We sell a benchtop microcentrifuge to hospital and university laboratories. Those that spin infectious samples ask for a fixed-angle rotor with an aerosol-tight lid.

1. It takes 24 standard 1.5 or 2 mL snap-cap tubes. The 2 mL tube is 10.8 mm across and 38.8 mm long below a rim 13 mm across. The centrifuge is rated for 3.75 g per filled tube.
2. The outermost sample sees at least 19,000 x g at the drive's top speed, 15,060 rpm.
3. It fits our shaft: a cone from 16.7 to 10 mm across over 19 mm, then an M8 stud ending 33.6 mm above the cone's large end. Customers tighten rotors with a 5 mm hexagon key, to 5 N m. The drive gives up to 1 N m.
4. Closed, it is at most 195 mm across and 70 mm high. The bowl's floor lies 8 mm below the cone's large end.
5. Empty, with lid, it weighs at most 1.4 kg.
6. The lid passes the containment test of IEC 61010-2-020 after a 2 mL tube bursts. The closed rotor can be taken off the shaft and carried to a safety cabinet.
7. One hand works the lid, within half a turn and 2.5 N m, and the user hears or feels that it is locked.
8. It withstands autoclaving at 121 °C for 20 minutes, neutral detergent and 70% ethanol. Customers can change the main lid seal themselves.
9. It lasts 25,000 runs.
10. Empty, it is balanced to G2.5.
11. We need 6,000 a year, at a factory cost of 95 euros or less.

Our shop mills, turns, grinds, bends sheet and tube, welds, prints plastics and moulds plastics and rubber. Regular suppliers cast, forge, stamp, extrude, heat-treat, plate, anodise, form wire and balance.

The designer's answer:

**Twenty-four tubes in one ring**

At 15,060 rpm the rotor turns at 1,577 rad/s, so 19,000 x g needs a sample radius of 75 mm. The tubes set a size too. Rims 13 mm across, at 15 degree steps, touch at a radius of 13 / (2 sin 7.5°) = 49.8 mm. I put the mouths at 55.5 mm, which leaves 1.5 mm between rims and 3.5 mm of metal between 11 mm bores.

That leaves the angle. At 30 degrees from the axis the bore points reach only 75 mm, barely enough, and the rotor grows 6 mm taller. At 60 degrees the bores end near 90 mm, and hoop stress rises with the square of the radius. At 45 degrees the sample reaches 83.7 mm, which gives 1,577² x 0.0837 / 9.81 = 21,200 x g, in a body 176 mm across.

A full tube then pulls with at most 0.00375 x 1,577² x 0.0837 = 780 N. Its rim lies on a flat seat, and its round end touches the cone of a plain 118 degree drill point. A round-bottomed bore would support the end better, but needs a form tool in 24 slanted holes. I take the drill point for cost, but full tubes must first survive top speed on it. If they crack, the bores need round bottoms.

The skirt follows the bores at 45 degrees, inside and out. It leaves 2 mm of wall inside and 1.5 mm outside, down to 1.4 mm at the bores' outer corners.

A free aluminium ring of 88 mm radius would carry 2,810 x 1,577² x 0.088² = 54 MPa. Bores, tubes and the centre fit add to that. For 25,000 runs I want no more than a third of yield at speed. My estimate is 110 MPa at the bore points and 136 MPa at the centre bore, so 6061-T6, with a third near 90 MPa, is out. Forged 7075-T6 allows about 143 MPa. That is only 5% above my estimate, so a stress calculation with the bores' notches must confirm it, or the body needs more metal there. Weight excludes the stronger metals: the body holds about 0.29 litres, which is 0.8 kg in aluminium, 1.3 kg in titanium and 2.3 kg in steel.

**A steel centre that survives the autoclave**

Shaft cone and lid lock both rub in every working day. Cut straight into the aluminium they would wear, so I give the body a hub of 420 stainless, hardened and ground.

The hub is 0.042 to 0.05 mm larger than the body's 26 mm bore. At 150 °C the bore opens by 26 x 130 x 23.4e-6 = 0.08 mm and the hub drops in. The fit centres the body and drives it. At 121 °C, however, aluminium outgrows steel by 26 x 101 x 13.1e-6 = 0.034 mm, and almost nothing is left. An M25 x 1 nut below the boss therefore holds the body against the hub's shoulder. At 15 N m it pulls with about 15 / (0.2 x 0.025) = 3 kN.

A flat silicone ring lies in a recess of the floor, and the edge of the hub's foot squeezes it from 1.5 to 1.2 mm. It keeps spilled sample out of the joint.

A captive M8 nut with a 5 mm socket presses the hub onto the shaft. At 5 N m it pulls with about 3.1 kN. With friction of 0.1 the cone then carries 3,100 x 0.1 x 6.7 / (sin 10° + 0.1 cos 10°), or 7.6 N m, against the drive's 1 N m. No key is needed. When unscrewed, the nut rises against a pressed-in retainer and lifts the hub off the cone.

**A lid sprung by its own seals**

The key must reach the nut while the samples stay sealed in. So the chamber is a ring: one seal near the rim, one round the hub, and the key hole in the middle, outside the chamber.

The outer seal stands on a flat-topped ridge in the body. Its 3 mm foot is squeezed by 0.6 mm, or 20%, and a height error of 0.15 mm either way keeps it between 15 and 25%. A sideways shift changes nothing. Spinning throws a lip against the ridge's inner face. Below the ridge a gutter reaches out to 65.5 mm and holds almost 4 mL before liquid comes in to that face at 63 mm, so 2 mL stays clear of the seal.

For the lock, a screw of 1.5 mm pitch would need 0.4 turn for the squeeze alone, which leaves only 0.15 mm of travel to engage within half a turn, and gives no click. Separate metal springs add pieces to clean. I use three pins in the knob and three spiral grooves in the hub, with the seals as the spring. The lead of 20 mm gives the grooves a fall of 3.3 mm in 60 degrees. A lid set down just past one of the three entries turns nearly 120 degrees further. With a hub of full width up to its top, the pins would enter 108 degrees before the locked end, and such a lid would need almost 228 degrees, 48 more than half a turn. So the top 2.7 mm of the hub is turned down to 23.2 mm, inside the pins' tips, and they enter lower. At the pins' working radius of 14 mm the grooves slope at 12.8 degrees, more than greased friction holds, so the lid runs down by itself until the seals touch.

At the end each pin passes under a hump, and the seals lift it 0.3 mm up a 23 degree ramp into a catch. That is the click. I estimate 170 N from the seals when locked and 310 N at the hump. To start the knob back takes 170 x 0.014 x tan 29° = 1.3 N m at the pins, plus 0.2 N m on the PTFE washer under the knob. That washer lets the knob turn without dragging the seals round.

The lid is 6061-T6, 2 mm thick over about half of its area. At its edge it sees 2,700 x 1,577² x 0.0667² = 30 MPa, so the dearer alloy buys nothing. An autoclavable plastic has about a thirtieth of the stiffness, and I need the heights to hold within 0.15 mm.

**Making and assembling**

Cut from bar, the body would start as a disc of nearly 4 kg to leave 0.8 kg. At 6,000 a year a forging die is the better buy, for the lid as well. The blanks need draft, round corners and about 1.5 mm of stock. Both are turned on both sides and hard anodised. The bores are drilled and reamed in an indexing jig.

Hub, nuts, retainer and knob are turned from bar. The hub's catches are milled first and serve as run-outs for the groove cutter. The two lid seals are moulded, the floor ring is die-cut from sheet, the slip washer is parted off PTFE tube, and a wire snap ring keeps the knob in the lid. I buy the thrust washer and the three hardened 4 x 8 dowel pins.

1. Washer and captive nut go into the hub, and the retainer is pressed in.
2. Pins go into the knob and are greased. Slip washer and snap ring follow, and the knob is pushed into the lid until the ring springs out.
3. Both lid seals are pressed in.
4. The floor ring is laid in the body. The body is heated, the hub dropped in and held until cool, and the hub nut fitted with thread lock.
5. The rotor is balanced on a bead inside the skirt's nose and under the floor's edge. The cuts are sealed.

**Against the brief**

- Tubes: fit met, 24 bores of 11 mm, with more than 1.5 mm between caps and lid. Their support at speed is to be tested.
- Force on the sample: met, 21,200 x g against 19,000.
- Shaft: open. The hub's conical bore ends level with the shaft's cone, which may bottom before it seats, so the bore must run on deeper. Key and drive torque: met, with a 5 mm socket and 7.6 N m against 1. The skirt hangs 2 mm below the cone's large end and clears the bowl's floor by 6 mm.
- Size: met, 176 mm across and 62.9 mm high with the lid locked, against 195 and 70.
- Mass: met, about 1.2 kg against 1.4.
- Containment: to be tested. Removal while closed: met, through the 13 mm key hole.
- Lid: half a turn met, with 60 degrees from where the pins enter. A lid set down just past one of the three entries adds nearly 120 degrees, and still stays within 60 + 120 = 180. One hand: missed, as the shaft turns freely and the other hand must steady the body. Before release the shaft needs a lock that holds 5 N m while the door is open, as the key will load it too and the motor gives only 1 N m. Could your centrifuge have one? A rotor opened in the safety cabinet needs a stand that keeps it from turning. How the stand grips the body, and stays put on the cabinet's smooth floor against 2.7 N m, is still to be worked out. The model has neither the shaft lock nor the stand yet. Torque: I estimate a peak of 2.2 N m on opening, but heights 0.15 mm tight add about 70 N, and 70 x 0.014 x tan 29° = 0.5 N m. That makes 2.7 N m, which misses the 2.5 N m. It needs softer seals or a flatter ramp, then a test. Click to be tested.
- Autoclave and cleaning: silicone, PTFE and steels suit. 7075-T6 is aged at about 120 °C, so its loss of strength over many autoclavings is to be worked out; the hub joint and the seal change are to be tested.
- 25,000 runs: to be tested. At rest the fit alone puts an estimated 152 MPa in the centre bore, slightly over my third of yield. It changes little with speed, but each autoclaving takes most of it off and puts it back. A fatigue calculation must clear both, or the fit must change.
- Balance: to be tested on each rotor.
- Cost: not costed; suppliers' prices and shop times must be set against the 95 euros. Forged blanks, drill-point bores, bought pins and the plainer lid alloy serve it.

Some weak spots stay open. Caps sit too close for two fingers, so a nail under the tab must start a tube. That could open an infectious one, so the rotor needs a lifting tool. Pins and grooves need fresh grease after cleaning, or the knob must be turned all the way by hand. Would your customers do that? If not, the pins need a dry coating. As the seals are the only spring, tired seals weaken the lock too. This one I can't leave so, with infectious samples under the lid: before release a test must set after how many runs and autoclavings both seals are to be changed, while they still seal and hold the pins in their catches. The knob does not come out, so a worn lid is replaced whole.

design.py (build123d, millimetres) builds the pieces and their assembly, and ends with product, the parts list, where each made piece names the folder of its shop programs. Its other words: bodies: what moves as one, the first standing still; joins: how the copies of a body hold; joints: a tree, each at 0 in the pose drawn; after: joints that move first; holds_by: the pair that keeps a setting, or hand, or load; loose: taken away before the rest moves; flexible: thin and springy; followers: pushed along until they touch; order: each copy with the way it comes from, and how far; show: about six seconds of the product at work; tube: a soft hose that may be pinched shut; prop: only held or worked on; pushed: stays until it is moved on; bends: pressed aside as the other moves; part_of: the larger machine; yearly: how many are made in a year; spec: the ratings, loads, sizes and flows of such a product; turn: leaves its place by turning.

FILE: design.py
"""Fixed-angle microcentrifuge rotor for 24 x 2 mL tubes, with an aerosol-tight click-lock lid."""
from math import cos, radians, sin, sqrt, tan

from build123d import *


# Rotor pieces: r from the axis, z from the skirt's underside.
# Body
SKIRT_R, NOSE_R = 88, 9
RIM_R, RIM_Z, RIM_WALL, RIM_BLEND = 68.5, 52.5, 1.5, 5
RIDGE_R, RIDGE_W, RIDGE_Z, RIDGE_H, RIDGE_ROUND = 63, 2, 50, 2.7, 0.3  # its flat top presses the lid seal
MOAT_Z, MOAT_ROUND = 47.5, 0.9  # round-bottomed groove for the lid's edge, between ridge and rim
GUTTER_R = 65.5  # holds spilled liquid further out than the seal
SEAT_R = (50.3, 62.3)  # the cone on which the tubes' rims lie
FLOOR_Z, FLOOR_R, FLOOR_BLEND, UNDERCUT_Z = 21.5, 52.8, 2.5, 26.5
UNDER_Z, UNDER_BLEND, UNDER_WALL = 17, 5, 2  # hollow underside, and the wall that it leaves on the tube bores
BALANCE_R, BALANCE_BLEND = 75.5, 3  # a bead inside the nose gives the metal that is taken off in balancing
PLACES, FIRST_PLACE, BORE_ANGLE, MOUTH_R, MOUTH_Z = 24, -37.5, 45, 55.5, 35.3
BORE_D, BORE_DEPTH, BORE_LEAD = 11, 36.4, 0.3  # standard hole for 1.5 and 2 mL tubes
DRILL_POINT = 118  # the 2 mL tube's end stands in the drill's point while its rim is seated; the jig takes no ball tool for a round bottom
SPOT_D, SPOT_DEPTH, SPOT_BLEND = 13, 0.1, 2.5  # flat seat, on which the tube's rim bears all round
TICKS, TICK_R, TICK_W, TICK_DEPTH = 6, (32.5, 40), 1, 0.15  # mark every fourth place, for balanced loading

# Red ring: a flat seal that fills a recess in the floor. The edge of the hub's foot squeezes it, so that the whole joint stays dry.
RED_D = 46.6
RED_BORE, RED_T, RED_SQUEEZE, RED_OVERSIZE = 37, 1.5, 0.3, 0.4  # 60 Shore A
LAND_Z, LAND_D = FLOOR_Z - RED_T, 35  # the hub's shoulder

# The body is shrunk onto the hub at 150 C. The fit centres and drives it, and stays tight at top speed.
PILOT_D, PILOT_SHRINK, BOSS_D, BOSS_Z, BOSS_BEVEL = 26, 0.05, 38, 7, 0.6  # the hub is ground to suit the bore, within +0 -0.008

# Hub nut: the fit all but lets go in the autoclave, and this holds the body on the hub's shoulder. 15 N m, with thread lock for 150 C.
HUB_THREAD, HUB_PITCH, RELIEF_D, RELIEF_W, RELIEF_Z = 25, 1, 23.5, 1.5, BOSS_Z + 0.2  # M25 x 1 on the hub's end
HUB_NUT_D, HUB_NUT_BEVEL, SPANNER_HOLE, SPANNER_DEPTH, SPANNER_SPAN = 36, 0.3, 3, 2, 30.5  # two holes for a pin spanner

# Hub
HUB_D, HUB_Z, HUB_TOP_D, HUB_BEVEL, HUB_TURN = 31, 48.8, 24.4, 1.7, -111
HEAD_Z, CORE_D = 46.1, 23.2  # above the head only a core stands, inside the pins' tips, so that they enter within 60 degrees of the locked end
FOOT_D, FOOT_Z, FOOT_CONE_Z = 42, 25.3, 30.3
HUB_END_Z, CONE_D, CONE_L, CONE_ANGLE, SHAFT_HOLE = 2, 16.7, 19, 20, 8.5  # seat for the motor shaft's cone
POCKET_D, POCKET_Z = 17, 26
STARTS, LEAD, GROOVE_W, GROOVE_ROOT, GROOVE_Z = 3, 20, 4.8, 11.8, 37  # right-hand; GROOVE_Z is the floor at the locked end
CATCH_W, CATCH_Z, CATCH_ROOT, CATCH_BLEND = 4.2, (36.7, 42.4), 11.3, 0.5  # the catch cuts into the groove's roof
HUMP, HUMP_L, RAMP_ANGLE = 0.3, 1.8, 23  # a level hump lies this much under the catch's top; the seals drive the greased pins home up the ramp behind it
ENTRY_ANGLE, ENTRY_R, ENTRY_Z = 60, 12.1, 42.6  # a flat trims the thin start of each land, and lets the pins in

# Rotor nut and its retainer
NUT_D, NUT_Z, NUT_BEVEL, KEY_AF, KEY_PILOT, KEY_LEAD = 11.4, 47.5, 1.2, 5.05, 5, 0.6  # socket for a 5 mm hexagon key
NUT_FLANGE_D, NUT_FLANGE_Z = 16.5, 38.5
SHAFT_THREAD, SHAFT_PITCH, THREAD_L, TAP_HOLE_D, TAP_HOLE_L = 8, 1.25, 12, 6.8, 14  # M8 of the motor shaft, 8 engaged
WASHER_D, WASHER_BORE, WASHER_T = 16, 8.4, 1.6  # ISO 7089 M8
RETAINER_D, RETAINER_BORE, RETAINER_TOP, RETAINER_CONE = 19, 15, 46.2, 3.2
RETAINER_Z, RETAINER_PRESS = 38.8, 0.04

# Lid pieces: z from the lid's top face.
LID_R, LID_EDGE = 66.7, 5
DISH_R, DISH_DEPTH, DISH_BLEND, RECESS_D = (39, 55), 8, 4, 50.6
LID_T, LID_ROOT_T, LID_BLEND, RECESS_DEPTH = 2, 4, 3, 1.7
SEAL_R, SEAL_FLOOR, SEAL_WALL, SEAL_WALL_H = (62, 65.4), 1.5, 2.6, 7.4  # plain groove whose floor backs the seal
SLEEVE_D, SLEEVE_BORE, SLEEVE_STEP, SLEEVE_END, SLEEVE_LEAD = 47, 41.4, -20.5, -25.8, 0.4
GUIDE_D = HUB_D + 0.1  # the sleeve's throat and the knob's bore each centre on the hub's ground head
SLIP_D, SLIP_BORE, SLIP_T = 46, 41.3, 1.5  # the knob bears on this closed washer
WIRE_D, WIRE_Z, WIRE_SWEEP, WIRE_GROOVE_W, WIRE_CATCH = 1.2, -17.2, 347, 1.4, 0.4  # snap ring that keeps the knob in the lid; it springs against the root of the lid's groove, as spinning throws it
WIRE_R = SLEEVE_BORE / 2 + WIRE_CATCH - WIRE_D / 2

# Both seals are 30 Shore A, and are the lock's spring: together 170 N when locked, 310 N on the humps.
SQUEEZE = 0.6  # along the axis, 20% of the lid seal's foot; the heights between the two seals' seats and the catch add up to +-0.15
SEAL_FOOT, SEAL_WEB, BEAD_ROUND, BEAD_ANGLE = 3, 1, 0.3, 27  # the foot has a bead toward the lid and one toward the ridge
SEAL_LIP, SEAL_END = (0.85, 0.7), -7  # spinning throws the lip against the ridge's inner face
RIB_DEPTH, RIB_W, RIB_TOP = 1.2, 1.2, -5.3
CUFF_R, CUFF_TOP, CUFF_RIB = (18.8, 20.3), -22.7, 1.5  # a groove in the sleeve holds the sleeve seal by its rib
CUFF_BEAD_R, CUFF_TIP, CUFF_ROUND = (16.4, 17.8), -26, 0.4  # its bead is squeezed on the hub's conical foot
LOCKED_Z = RIDGE_Z - SQUEEZE + SEAL_FOOT + SEAL_FLOOR

# Knob
KNOB_D, KNOB_TOP, KEY_HOLE_D = 49, 9, 13
FLUTES, FLUTE_R, FLUTE_ROOT, FLUTE_Z, FLUTE_BLEND, FLUTE_BEVEL = 8, 21, 21.4, -6.2, 1.5, 0.3
CUP_D, CUP_DEPTH, CUP_BLEND = 40.8, 7, 1.2
NECK_D, NECK_END, CEILING_Z = 41, -19.8, -3
PIN_D, PIN_L, PIN_TIP, PIN_PRESS = 4, 8, 12.4, 0.02  # ISO 8734 lock pins, backed by the sleeve
KNOB_Z = -DISH_DEPTH - RECESS_DEPTH + SLIP_T
PIN_Z = CATCH_Z[1] - PIN_D / 2 - LOCKED_Z

# Standard 2 mL snap-cap tube: z from the underside of its rim, the hinge toward +x. Its cap is drawn shut and in one with it
TUBE_D, TUBE_END_D, TUBE_L, TUBE_WALL, TUBE_RIM_D, TUBE_RIM_H = 10.8, 10.4, 38.8, 0.9, 13, 1.2
CAP_T, CAP_W, CAP_HINGE, CAP_TAB, CAP_END_W, HINGE_W = 1.2, 15, 9.4, 10.2, 6.6, 4.6
DIMPLE_D, WINDOW_D, WINDOW_X, HOOK_L, HOOK_W = 7.4, 3.4, -6.8, 2.2, 1.8

LEAN, LEAN_TOWARD, LEAN_R = 26.7, -29.5, 116.3


def turned(outline):
    """Revolves an outline about z. Its corners are (r, z), or (r, z, radius) where they are rounded."""
    with BuildPart() as part:
        with BuildSketch(Plane.XZ) as section:
            Polygon(*[corner[:2] for corner in outline], align=None)
            for r, z, radius in (corner for corner in outline if len(corner) == 3):
                fillet(section.vertices().sort_by_distance((r, z, 0))[0], radius)
        revolve(axis=Axis.Z)
    return part.part


def ring(bore, outside, height):
    return [(bore / 2, 0), (outside / 2, 0), (outside / 2, height), (bore / 2, height)]


def notch(r, root, z, width):
    """A square groove in a round face, from its upper edge to its lower."""
    return [(r, z + width / 2), (root, z + width / 2), (root, z - width / 2), (r, z - width / 2)]


def point(d):
    """Height of a drill's point."""
    return d / 2 / tan(radians(DRILL_POINT / 2))


def seat_z(r):
    return MOUTH_Z + (r - MOUTH_R) * tan(radians(BORE_ANGLE))


# Both cones of the skirt run at 45 degrees, like the bores between them: r + z is constant along each.
OUTER_CONE, INNER_CONE = SKIRT_R + NOSE_R * sqrt(2), MOUTH_R + MOUTH_Z - (BORE_D / 2 + UNDER_WALL) * sqrt(2)
BODY_BOSS = [(PILOT_D / 2, BOSS_Z + BOSS_BEVEL), (PILOT_D / 2 + BOSS_BEVEL, BOSS_Z), (BOSS_D / 2 - BOSS_BEVEL, BOSS_Z), (BOSS_D / 2, BOSS_Z + BOSS_BEVEL), (BOSS_D / 2, UNDER_Z, UNDER_BLEND)]
BODY_UNDERSIDE = [(INNER_CONE - UNDER_Z, UNDER_Z, UNDER_BLEND), (BALANCE_R, INNER_CONE - BALANCE_R, BALANCE_BLEND), (BALANCE_R, 0, BALANCE_BLEND)]
BODY_NOSE = [(OUTER_CONE, 0, NOSE_R)]
BODY_RIM = [(RIM_R, OUTER_CONE - RIM_R, RIM_BLEND), (RIM_R, RIM_Z, 0.5), (RIM_R - RIM_WALL, RIM_Z, 0.5)]
BODY_MOAT = [(RIM_R - RIM_WALL, MOAT_Z, MOAT_ROUND), (RIDGE_R + RIDGE_W, MOAT_Z, MOAT_ROUND), (RIDGE_R + RIDGE_W, RIDGE_Z, RIDGE_ROUND)]
BODY_RIDGE = [(RIDGE_R, RIDGE_Z, RIDGE_ROUND)]
BODY_GUTTER = [(RIDGE_R, RIDGE_Z - RIDGE_H), (GUTTER_R, RIDGE_Z - RIDGE_H - GUTTER_R + RIDGE_R, 1), (GUTTER_R, seat_z(SEAT_R[1]), 1)]
BODY_SEAT = [(r, seat_z(r), 1) for r in reversed(SEAT_R)]
BODY_UNDERCUT = [(FLOOR_R, UNDERCUT_Z, FLOOR_BLEND), (FLOOR_R, FLOOR_Z, FLOOR_BLEND)]
BODY_CENTRE = [(RED_D / 2, FLOOR_Z), (RED_D / 2, LAND_Z, 0.4), (PILOT_D / 2 + BOSS_BEVEL, LAND_Z), (PILOT_D / 2, LAND_Z - BOSS_BEVEL)]
BORE_SEAT = Pos(MOUTH_R, 0, MOUTH_Z) * Rot(0, -BORE_ANGLE, 0) * Pos(0, 0, -SPOT_DEPTH)
BORES = [Rot(0, 0, FIRST_PLACE - k * 360 / PLACES) * BORE_SEAT for k in range(PLACES)]
HUB = Rot(0, 0, HUB_TURN)


def make_rotor_body():
    mouth = [(0, SPOT_BLEND + 0.1), (SPOT_D / 2 + SPOT_BLEND, SPOT_BLEND + 0.1), (SPOT_D / 2 + SPOT_BLEND, 0, SPOT_BLEND), (BORE_D / 2 + BORE_LEAD, 0), (BORE_D / 2, -BORE_LEAD)]
    bore = turned([*mouth, (BORE_D / 2, -BORE_DEPTH), (0, -BORE_DEPTH - point(BORE_D))])
    with BuildPart() as body:
        add(turned(BODY_BOSS + BODY_UNDERSIDE + BODY_NOSE + BODY_RIM + BODY_MOAT + BODY_RIDGE + BODY_GUTTER + BODY_SEAT + BODY_UNDERCUT + BODY_CENTRE))
        with Locations(*BORES):
            add(bore, mode=Mode.SUBTRACT)
        with BuildSketch(Plane.XY.offset(FLOOR_Z)):
            with PolarLocations(sum(TICK_R) / 2, TICKS, FIRST_PLACE):
                SlotCenterToCenter(TICK_R[1] - TICK_R[0], TICK_W)
        extrude(amount=-TICK_DEPTH, mode=Mode.SUBTRACT)
    return body.part


def make_red_ring():
    return turned(ring(RED_BORE, RED_D + RED_OVERSIZE, RED_T))


PILOT_R, EDGE_Z = (PILOT_D + PILOT_SHRINK) / 2, FLOOR_Z - RED_SQUEEZE
HUB_END = [(RELIEF_D / 2, HUB_END_Z), (HUB_THREAD / 2, HUB_END_Z + (HUB_THREAD - RELIEF_D) / 2)]
HUB_RELIEF = notch(HUB_THREAD / 2, RELIEF_D / 2, RELIEF_Z - RELIEF_W / 2, RELIEF_W)[:0:-1]
HUB_PILOT = [(PILOT_R - 0.3, RELIEF_Z), (PILOT_R, BOSS_Z + BOSS_BEVEL), (PILOT_R, LAND_Z, 0.5), (LAND_D / 2, LAND_Z), (LAND_D / 2, EDGE_Z), (FOOT_D / 2, EDGE_Z, 0.2)]
HUB_HEAD = [(FOOT_D / 2, FOOT_Z), (HUB_D / 2, FOOT_CONE_Z), (HUB_D / 2, HEAD_Z - HUB_BEVEL), (HUB_TOP_D / 2, HEAD_Z), (CORE_D / 2, HEAD_Z), (CORE_D / 2, HUB_Z, 0.5)]
HUB_POCKET = [(RETAINER_D / 2 + 0.4, HUB_Z), (RETAINER_D / 2, HUB_Z - 0.4), (RETAINER_D / 2, RETAINER_Z), (POCKET_D / 2, RETAINER_Z), (POCKET_D / 2, POCKET_Z, 0.5), (SHAFT_HOLE / 2, POCKET_Z)]
HUB_CONE = [(SHAFT_HOLE / 2, HUB_END_Z + CONE_L), (CONE_D / 2 - CONE_L * tan(radians(CONE_ANGLE / 2)), HUB_END_Z + CONE_L), (CONE_D / 2, HUB_END_Z, 0.5)]
# The catch lies half its width round this line, which is given along the groove and up.
CATCH_TOP = CATCH_Z[1] - CATCH_W / 2
CATCH = [(0, CATCH_Z[0] + CATCH_W / 2), (HUMP_L, CATCH_TOP - HUMP), (HUMP / tan(radians(RAMP_ANGLE)), CATCH_TOP - HUMP), (0, CATCH_TOP)]


def make_hub():
    with BuildPart() as groove:
        with BuildLine():
            Helix(LEAD, HUB_Z + 1 - GROOVE_Z, HUB_D / 2, center=(0, 0, GROOVE_Z))
        with BuildSketch(Plane.XZ):
            with Locations((GROOVE_ROOT, GROOVE_Z)):
                Rectangle(5, GROOVE_W, align=Align.MIN)
        sweep(is_frenet=True)
    with BuildPart() as catch:
        with BuildSketch(Plane.YZ.offset(CATCH_ROOT)):
            Polygon(*CATCH, align=None)
            offset(amount=CATCH_W / 2)
        extrude(amount=5)
        fillet(catch.edges().group_by(Axis.X)[0], CATCH_BLEND)
    with BuildPart() as hub:
        add(turned(HUB_END + HUB_RELIEF + HUB_PILOT + HUB_HEAD + HUB_POCKET + HUB_CONE))
        for angle in range(0, 360, 360 // STARTS):
            add(groove.part, rotation=(0, 0, angle), mode=Mode.SUBTRACT)
            add(catch.part, rotation=(0, 0, angle), mode=Mode.SUBTRACT)
        with Locations((0, 0, ENTRY_Z)), PolarLocations(ENTRY_R, STARTS, ENTRY_ANGLE):
            Box(5, HUB_D, 5, align=(Align.MIN, Align.CENTER, Align.MIN), mode=Mode.SUBTRACT)
    return hub.part


def make_hub_nut():
    with BuildPart() as nut:
        add(turned(ring(HUB_THREAD, HUB_NUT_D, BOSS_Z - HUB_END_Z)))
        chamfer(nut.edges().filter_by(GeomType.CIRCLE), HUB_NUT_BEVEL)
        with Locations(Rot(180, 0, 0)), PolarLocations(SPANNER_SPAN / 2, 2):
            Hole(SPANNER_HOLE / 2, SPANNER_DEPTH)
    return nut.part


NUT_BASE = POCKET_Z + WASHER_T
NUT_FLANGE = [(NUT_FLANGE_D / 2 - 0.3, NUT_BASE), (NUT_FLANGE_D / 2, NUT_BASE + 0.3)]
NUT_HEAD = [(NUT_FLANGE_D / 2, NUT_FLANGE_Z), (NUT_D / 2, NUT_FLANGE_Z, 0.8), (NUT_D / 2, NUT_Z - NUT_BEVEL), (NUT_D / 2 - NUT_BEVEL, NUT_Z)]
NUT_BORE = [(KEY_PILOT / 2 + KEY_LEAD, NUT_Z), (KEY_PILOT / 2, NUT_Z - KEY_LEAD), (KEY_PILOT / 2, NUT_BASE + TAP_HOLE_L + point(TAP_HOLE_D - KEY_PILOT)),
            (TAP_HOLE_D / 2, NUT_BASE + TAP_HOLE_L), (TAP_HOLE_D / 2, NUT_BASE + THREAD_L), (SHAFT_THREAD / 2, NUT_BASE + THREAD_L), (SHAFT_THREAD / 2, NUT_BASE)]


def make_rotor_nut():
    with BuildPart() as nut:
        add(turned(NUT_FLANGE + NUT_HEAD + NUT_BORE))
        with BuildSketch(Plane.XY.offset(NUT_Z)):
            RegularPolygon(KEY_AF / 2, 6, major_radius=False)
        extrude(amount=NUT_BASE + TAP_HOLE_L - NUT_Z, mode=Mode.SUBTRACT)
    return nut.part


PRESS_R = (RETAINER_D + RETAINER_PRESS) / 2
RETAINER_OUTSIDE = [(PRESS_R - 0.3, RETAINER_Z), (PRESS_R, RETAINER_Z + 0.8), (PRESS_R, RETAINER_TOP)]
RETAINER_INSIDE = [(PRESS_R - 0.3, RETAINER_TOP), (RETAINER_BORE / 2, RETAINER_TOP - RETAINER_CONE), (RETAINER_BORE / 2, RETAINER_Z)]


def make_nut_retainer():
    return turned(RETAINER_OUTSIDE + RETAINER_INSIDE)


WALL_R, RECESS_Z = SEAL_R[0] - SEAL_WALL, -DISH_DEPTH - RECESS_DEPTH
LID_RIM = [(LID_R, -LID_EDGE, 0.3), (LID_R, 0, 0.8)]
LID_DISH = [(DISH_R[1], 0, DISH_BLEND), (DISH_R[0], -DISH_DEPTH, DISH_BLEND), (RECESS_D / 2, -DISH_DEPTH), (RECESS_D / 2, RECESS_Z)]
LID_SEAT = [(SLEEVE_BORE / 2 + 0.7, RECESS_Z), (SLEEVE_BORE / 2, RECESS_Z - 1.5)]  # this lead-in closes the snap ring while the knob goes in
LID_GROOVE = notch(SLEEVE_BORE / 2, WIRE_R + WIRE_D / 2, WIRE_Z, WIRE_GROOVE_W)
LID_THROAT = [(SLEEVE_BORE / 2, SLEEVE_STEP), (GUIDE_D / 2, SLEEVE_STEP), (GUIDE_D / 2, CUFF_TOP + SLEEVE_LEAD), (GUIDE_D / 2 + SLEEVE_LEAD, CUFF_TOP)]
CUFF = notch(*CUFF_R, CUFF_TOP - CUFF_RIB / 2, CUFF_RIB)[1:]
LID_MOUTH = [(CUFF_R[0], SLEEVE_END + SLEEVE_LEAD), (CUFF_R[0] + SLEEVE_LEAD, SLEEVE_END)]
LID_SLEEVE = [(SLEEVE_D / 2, SLEEVE_END, 0.5), (SLEEVE_D / 2, -DISH_DEPTH - LID_ROOT_T, LID_BLEND)]
LID_UNDERSIDE = [(DISH_R[0] + 0.5, -DISH_DEPTH - LID_T, DISH_BLEND + LID_T), (DISH_R[1] + 0.5, -LID_T, LID_BLEND), (WALL_R, -LID_T, LID_BLEND)]
LID_WALL = [(WALL_R, -SEAL_WALL_H), (SEAL_R[0], -SEAL_WALL_H)]
RIB = notch(SEAL_R[0], SEAL_R[0] - RIB_DEPTH, RIB_TOP - RIB_W / 2, RIB_W)[::-1]
LID_CHANNEL = [(SEAL_R[0], -SEAL_FLOOR), (SEAL_R[1], -SEAL_FLOOR), (SEAL_R[1], -LID_EDGE)]
WEB_Z = -SEAL_FLOOR - SEAL_FOOT / 2


def make_lid():
    return turned(LID_RIM + LID_DISH + LID_SEAT + LID_GROOVE + LID_THROAT + CUFF + LID_MOUTH + LID_SLEEVE + LID_UNDERSIDE + LID_WALL + RIB + LID_CHANNEL)


def make_lid_seal():
    r, top, under = RIDGE_R + RIDGE_W / 2, WEB_Z + SEAL_WEB / 2, WEB_Z - SEAL_WEB / 2
    apex = (SEAL_FOOT - SEAL_WEB) / 2 + BEAD_ROUND / sin(radians(BEAD_ANGLE)) - BEAD_ROUND
    half = apex * tan(radians(BEAD_ANGLE))
    foot = [(SEAL_R[0], top), (r - half, top), (r, top + apex, BEAD_ROUND), (r + half, top), (r + half, under), (r, under - apex, BEAD_ROUND), (r - half, under)]
    return turned(RIB + foot + [(SEAL_R[0] + SEAL_LIP[0], under), (SEAL_R[0] + SEAL_LIP[1], SEAL_END), (SEAL_R[0], SEAL_END)])


def make_sleeve_seal():
    return turned(CUFF[:2] + [(CUFF_BEAD_R[1], CUFF_TOP - CUFF_RIB), (CUFF_BEAD_R[0], CUFF_TIP, CUFF_ROUND), (CUFF_BEAD_R[0], CUFF_TOP)])


LIP_R = WIRE_R - WIRE_D / 2 + WIRE_CATCH
KNOB_END = [(LIP_R - 0.6, NECK_END), (LIP_R, NECK_END + 1), (LIP_R, WIRE_Z - WIRE_GROOVE_W / 2)]
KNOB_GROOVE = notch(NECK_D / 2, SLEEVE_BORE / 2 - WIRE_D - 0.1, WIRE_Z, WIRE_GROOVE_W)[2::-1]  # deep enough to take the whole wire
KNOB_GRIP = [(NECK_D / 2, KNOB_Z), (KNOB_D / 2, KNOB_Z, 0.3), (KNOB_D / 2, KNOB_TOP, 0.4)]
KNOB_CUP = [(CUP_D / 2, KNOB_TOP, 0.3), (CUP_D / 2, KNOB_TOP - CUP_DEPTH, CUP_BLEND), (KEY_HOLE_D / 2, KNOB_TOP - CUP_DEPTH, 0.5)]
KNOB_BORE = [(KEY_HOLE_D / 2, CEILING_Z), (GUIDE_D / 2, CEILING_Z, 0.8), (GUIDE_D / 2, NECK_END + 1), (GUIDE_D / 2 + 1, NECK_END)]
PINS = [Rot(0, 0, HUB_TURN - LEAN_TOWARD + k * 360 / STARTS) * Pos(PIN_TIP, 0, PIN_Z) * Rot(0, 90, 0) for k in range(STARTS)]


def make_knob():
    flute = turned([(0, FLUTE_Z), (FLUTE_R, FLUTE_Z, FLUTE_BLEND), (FLUTE_R, KNOB_TOP - FLUTE_BEVEL), (FLUTE_R + 2 * FLUTE_BEVEL, KNOB_TOP + FLUTE_BEVEL), (0, KNOB_TOP + FLUTE_BEVEL)])
    with BuildPart() as knob:
        add(turned(KNOB_END + KNOB_GROOVE + KNOB_GRIP + KNOB_CUP + KNOB_BORE))
        with PolarLocations(FLUTE_ROOT + FLUTE_R, FLUTES, 180 / FLUTES):
            add(flute, mode=Mode.SUBTRACT)
        with Locations(*PINS):
            Cylinder((PIN_D - PIN_PRESS) / 2, PIN_L + 1, align=(Align.CENTER, Align.CENTER, Align.MIN), mode=Mode.SUBTRACT)
    return knob.part


def make_slip_washer():
    return turned(ring(SLIP_BORE, SLIP_D, SLIP_T))


def make_snap_ring():
    with BuildPart() as wire:
        Torus(WIRE_R, WIRE_D / 2, major_angle=WIRE_SWEEP)
    return wire.part


def make_lock_pin():
    r, bevel = PIN_D / 2, PIN_D / 10
    return turned([(0, 0), (r - bevel, 0), (r, bevel), (r, PIN_L - bevel), (r - bevel, PIN_L), (0, PIN_L)])


def make_washer():
    return turned(ring(WASHER_BORE, WASHER_D, WASHER_T))


def make_tube():
    end, top = TUBE_END_D / 2, TUBE_RIM_H + CAP_T
    side = [(CAP_HINGE, CAP_END_W / 2), (0, CAP_W / 2), (1 - CAP_TAB, CAP_END_W / 2)]
    with BuildPart() as tube:
        add(turned([(0, -TUBE_L), (end, -TUBE_L, end - 0.1), (TUBE_D / 2, 0), (TUBE_RIM_D / 2, 0), (TUBE_RIM_D / 2, TUBE_RIM_H), (0, TUBE_RIM_H)]))
        with BuildSketch(Plane.XY.offset(TUBE_RIM_H)) as cap:
            Polygon(*side, (-CAP_TAB - 0.3, 0), *[(x, -y) for x, y in reversed(side)], align=None)
            for group, radius in ((2, 9), (1, 2), (0, 3)):
                fillet(cap.vertices().group_by(Axis.X)[group], radius)
            with Locations((WINDOW_X, 0)):
                Circle(WINDOW_D / 2, mode=Mode.SUBTRACT)
        extrude(amount=CAP_T)
        with Locations((WINDOW_X - WINDOW_D / 2, 0, top)):  # the latch rises from the rim into the cap's window
            Box(HOOK_L, HOOK_W, top - 0.4, align=(Align.MIN, Align.CENTER, Align.MAX))
        with BuildSketch(Plane.XZ) as hinge:
            with Locations((TUBE_D / 2, 0.3)):
                Rectangle(CAP_HINGE + 1 - TUBE_D / 2, top - 0.3, align=Align.MIN)
            fillet(hinge.vertices().group_by(Axis.X)[-1], 0.9)
        extrude(amount=HINGE_W / 2, both=True)
        with Locations((0, 0, top)):
            Hole(DIMPLE_D / 2, 0.8)
        add(turned([(0, TUBE_WALL - TUBE_L), (end - TUBE_WALL, TUBE_WALL - TUBE_L, end - TUBE_WALL - 0.1), (TUBE_D / 2 - TUBE_WALL, 0), (0, 0)]), mode=Mode.SUBTRACT)
    return tube.part


LEAN_Z = SEAL_R[0] * sin(radians(LEAN)) + SEAL_WALL_H * cos(radians(LEAN))
LID = Rot(0, 0, LEAN_TOWARD) * Pos(LEAN_R, 0, LEAN_Z) * Rot(0, LEAN, 0)
RISE, HALF_LEAN = LOCKED_Z - HUMP - LEAN_Z, tan(radians(LEAN / 2))
PIVOT = Rot(0, 0, LEAN_TOWARD) * Pos((LEAN_R - RISE / HALF_LEAN) / 2, 0, LEAN_Z + (RISE - LEAN_R / HALF_LEAN) / 2)
BLUE = [place for k, place in enumerate(BORES) if (k - 1) % 8 < 4]
CLEAR = [place for k, place in enumerate(BORES) if (k - 1) % 8 >= 4]

if __name__ == "__main__":
    tube, pin = make_tube(), make_lock_pin()
    assembly = Compound(children=[
        make_rotor_body(),  # Rotor body-1
        Pos(0, 0, LAND_Z) * make_red_ring(),  # Red ring-1
        HUB * make_hub(),  # Hub-1
        Pos(0, 0, HUB_END_Z) * make_hub_nut(),  # Hub nut-1
        Pos(0, 0, POCKET_Z) * make_washer(),  # Thrust washer-1
        make_rotor_nut(),  # Rotor nut-1
        make_nut_retainer(),  # Nut retainer-1
        *[place * tube for place in BLUE],  # Blue tube
        *[place * tube for place in CLEAR],  # Clear tube
        LID * make_lid(),  # Lid-1
        LID * make_lid_seal(),  # Lid seal-1
        LID * make_sleeve_seal(),  # Sleeve seal-1
        LID * Pos(0, 0, RECESS_Z) * make_slip_washer(),  # Slip washer-1
        LID * Pos(0, 0, WIRE_Z) * make_snap_ring(),  # Snap ring-1
        LID * make_knob(),  # Knob-1
        *[LID * place * pin for place in PINS],  # Lock pin
    ])

UP, DOWN, LID_UP, LIFT, PULL = [0, 0, 1], [0, 0, -1], LID.z_axis.direction, 50, 40
LOCK_PINS = [f"Lock pin-{k + 1}" for k in range(STARTS)]
SEALS = [["Lid seal-1", "Rotor body-1"], ["Sleeve seal-1", "Hub-1"]]
KNOB_AT, CAP_AT = (LID * Pos(0, 0, KNOB_TOP / 3)).position, (BLUE[4] * Pos(0, 0, TUBE_RIM_H + CAP_T)).position


def act(name, move, grip, at, by, curve):
    hold = {} if grip == "Rotor body-1" else {"hold": "Rotor body-1"}
    return {"act": name, **move, "from": curve[0][0], "to": curve[-1][0], "grip": grip, "at": at, **hold, "by": by, "curve": curve, "source": "worked"}


product = {
    "name": "Fixed-angle rotor 24 x 2 mL with aerosol-tight lid",
    "yearly": 6000,
    "part_of": "microcentrifuge",
    "pieces": {
        "Rotor body": {"folder": "body", "material": "aluminium 7075-T6", "finish": "#18181c anodised aluminium"},
        "Red ring": {"folder": "red_ring", "material": "silicone", "finish": "#b01820 rubber"},
        "Hub": {"folder": "hub", "material": "stainless steel 420", "finish": "stainless steel",
                "threads": [{"male": True, "d": HUB_THREAD, "pitch": HUB_PITCH, "from": [0, 0, HUB_END_Z], "to": [0, 0, RELIEF_Z - RELIEF_W]}]},
        "Hub nut": {"folder": "hub_nut", "material": "stainless steel 303", "finish": "stainless steel",
                    "threads": [{"male": False, "d": HUB_THREAD, "pitch": HUB_PITCH, "from": [0, 0, 0], "to": [0, 0, BOSS_Z - HUB_END_Z]}]},
        "Rotor nut": {"folder": "rotor_nut", "material": "stainless steel 303", "finish": "stainless steel",
                      "threads": [{"male": False, "d": SHAFT_THREAD, "pitch": SHAFT_PITCH, "from": [0, 0, NUT_BASE], "to": [0, 0, NUT_BASE + THREAD_L]}]},
        "Nut retainer": {"folder": "nut_retainer", "material": "stainless steel 420", "finish": "stainless steel"},
        "Lid": {"folder": "lid", "material": "aluminium 6061-T6", "finish": "#26272c anodised aluminium"},
        "Lid seal": {"folder": "lid_seal", "material": "silicone", "finish": "black rubber"},
        "Sleeve seal": {"folder": "sleeve_seal", "material": "silicone", "finish": "black rubber"},
        "Knob": {"folder": "knob", "material": "aluminium 6061-T6", "finish": "#d8281e anodised aluminium"},
        "Slip washer": {"folder": "slip_washer", "material": "PTFE", "finish": "white plastic"},
        "Snap ring": {"folder": "snap_ring", "material": "stainless spring steel 301", "finish": "stainless steel", "flexible": True},
        "Lock pin": {"bought": "hardened dowel pin 4 m6 x 8, stainless C1, ISO 8734", "material": "stainless steel 420", "finish": "ground steel", "grams": 0.8},
        "Thrust washer": {"bought": "ISO7089 M8", "material": "stainless steel 304"},
        "Blue tube": {"bought": "snap-cap tube 2 mL", "material": "PP medical", "finish": "#6f9fe0 plastic", "grams": 1.1, "prop": True},
        "Clear tube": {"bought": "snap-cap tube 2 mL", "material": "PP medical", "finish": "#c8cbd4 plastic", "grams": 1.1, "prop": True},
    },
    "bodies": {"rotor": ["Rotor body-1"], "nut": ["Rotor nut-1"], "tube": ["Blue tube-5"],
               "lid": ["Lid-1", "Lid seal-1", "Sleeve seal-1", "Slip washer-1", "Snap ring-1"], "knob": ["Knob-1", *LOCK_PINS]},
    "joins": [["Hub-1", "Rotor body-1", "press"], ["Nut retainer-1", "Hub-1", "press"], *[[pin, "Knob-1", "press"] for pin in LOCK_PINS],
              *[[copy, "Lid-1", "snap"] for copy in ("Lid seal-1", "Sleeve seal-1", "Snap ring-1")]],
    "joints": [
        {"name": "nut", "type": "hinge", "on": "rotor", "moves": "nut", "at": [0, 0, NUT_BASE], "axis": DOWN},
        {"name": "tube", "type": "slide", "on": "rotor", "moves": "tube", "at": BLUE[4].position, "axis": BLUE[4].z_axis.direction, "range": [0, PULL], "loose": True},
        {"name": "lid", "type": "turn-slide", "on": "rotor", "moves": "lid", "at": PIVOT.position, "axis": UP, "about": -LID.y_axis.direction,
         "range": {"slide": [0, LIFT], "turn": [0, LEAN]}, "after": {"lid.slide": LIFT}, "loose": True},
        # Off the hub the knob turns all round. On it, it enters at -ENTRY_ANGLE and stops, locked, at 0
        {"name": "knob", "type": "hinge", "on": "lid", "moves": "knob", "at": LID.position, "axis": -LID_UP, "after": {"lid.turn": LEAN, "tube": 0}, "holds_by": ["Lock pin-1", "Hub-1"]},
    ],
    "followers": [{"joint": "lid.slide", "between": ["Lock pin-1", "Hub-1"], "pushed": True}],  # all three pins draw the lid down, and the seals push it up
    "bends": SEALS,
    "order": [
        {"group": "hub", "steps": [
            {"put": ["Hub-1"]}, {"put": ["Thrust washer-1"], "from": UP, "travel": 30}, {"put": ["Rotor nut-1"], "from": UP, "travel": 30},
            {"put": ["Nut retainer-1"], "from": UP, "travel": 15}]},
        {"group": "knob", "steps": [
            {"put": ["Knob-1"]}, *[{"put": [pin], "from": (LID * place).z_axis.direction, "travel": 15} for pin, place in zip(LOCK_PINS, PINS)],  # the pins are greased
            {"put": ["Slip washer-1"], "from": -LID_UP, "travel": 15}, {"put": ["Snap ring-1"], "from": -LID_UP, "travel": 10}]},
        {"group": "lid", "steps": [
            {"put": ["Lid-1"]}, {"put": ["@knob"], "from": LID_UP, "travel": 25},
            {"put": ["Lid seal-1"], "from": -LID_UP, "travel": 30}, {"put": ["Sleeve seal-1"], "from": -LID_UP, "travel": 10}]},
        {"put": ["Rotor body-1"]}, {"put": ["Red ring-1"], "from": UP, "travel": 40},
        {"put": ["@hub"], "from": UP, "travel": 50},
        {"put": ["Hub nut-1"], "from": DOWN, "travel": 10},  # the rotor is then balanced to G2.5, on the nose's bead and under the floor's edge; the shop has no machine for it
        *[{"put": [f"{name} tube-{k + 1}"], "from": place.z_axis.direction, "travel": 45} for name, places in (("Blue", BLUE), ("Clear", CLEAR)) for k, place in enumerate(places)],
        {"put": ["@lid"], "from": UP, "travel": 70},
    ],
    "show": [{"move": {"nut": 720, "tube": PULL}, "seconds": 1}, {"move": {"tube": 0}, "seconds": 0.8}, {"move": {"lid.slide": LIFT, "knob": -ENTRY_ANGLE}, "seconds": 0.7},
             {"move": {"lid.turn": LEAN}, "seconds": 0.9}, {"move": {"lid.slide": 2.8}, "seconds": 0.8}, {"move": {"lid.slide": 0, "knob": -5}, "seconds": 1.4},
             {"move": {"lid.slide": HUMP, "knob": 0}, "seconds": 0.3}],
    "spec": {
        "rpm": 15060, "rcf": 21300, "range_c": [-10, 121], "meets": ["water", "ethanol", "autoclave"],
        "wetted": ["Blue tube-1", "Clear tube-1", "Rotor body-1", "Hub-1", "Red ring-1", "Lid-1", "Lid seal-1", "Sleeve seal-1"],
        "mates": [["Rotor body-1", "tube 2 hole"], ["Rotor body-1", "tube 1.5 hole"], ["Rotor nut-1", "M8"]],
        "acts": [
            act("lift", {"mate": "motor shaft"}, "Rotor body-1", [0, -SKIRT_R, NOSE_R], [], [[22, -10], [0, -10]]),
            act("rotor fix", {"mate": "5 mm hexagon key"}, "Rotor nut-1", [0, 0, NUT_Z], ["thread and cone of the motor shaft"], [[0, 20], [2200, 100], [2300, 5000]]),
            act("tube into hole", {"joint": "tube"}, "Blue tube-5", CAP_AT, [["Blue tube-5", "Rotor body-1"]], [[PULL, 0.01], [0, 0.02]]),
            act("rotor lid", {"joint": "knob"}, "Knob-1", KNOB_AT, [*SEALS, "grease"], [[-ENTRY_ANGLE, -2], [-23, -2], [-16, 450], [-12, 1100], [-8, 1750], [-4.5, 1000], [-1.5, -550], [-0.5, -350], [0, 1750]]),
            act("rotor lid open", {"joint": "knob"}, "Knob-1", KNOB_AT, [*SEALS, "grease"], [[0, 1500], [-2, 2200], [-5, 1000], [-8, 30], [-23, 10], [-ENTRY_ANGLE, 10]]),
            act("lift", {"joint": "lid.slide"}, "Knob-1", KNOB_AT, [], [[0, 1.8], [LIFT, 1.8]]),
            act("tube from hole", {"joint": "tube"}, "Blue tube-5", CAP_AT, [["Blue tube-5", "Rotor body-1"]], [[0, 0.02], [PULL, 0.01]]),
        ]},
}
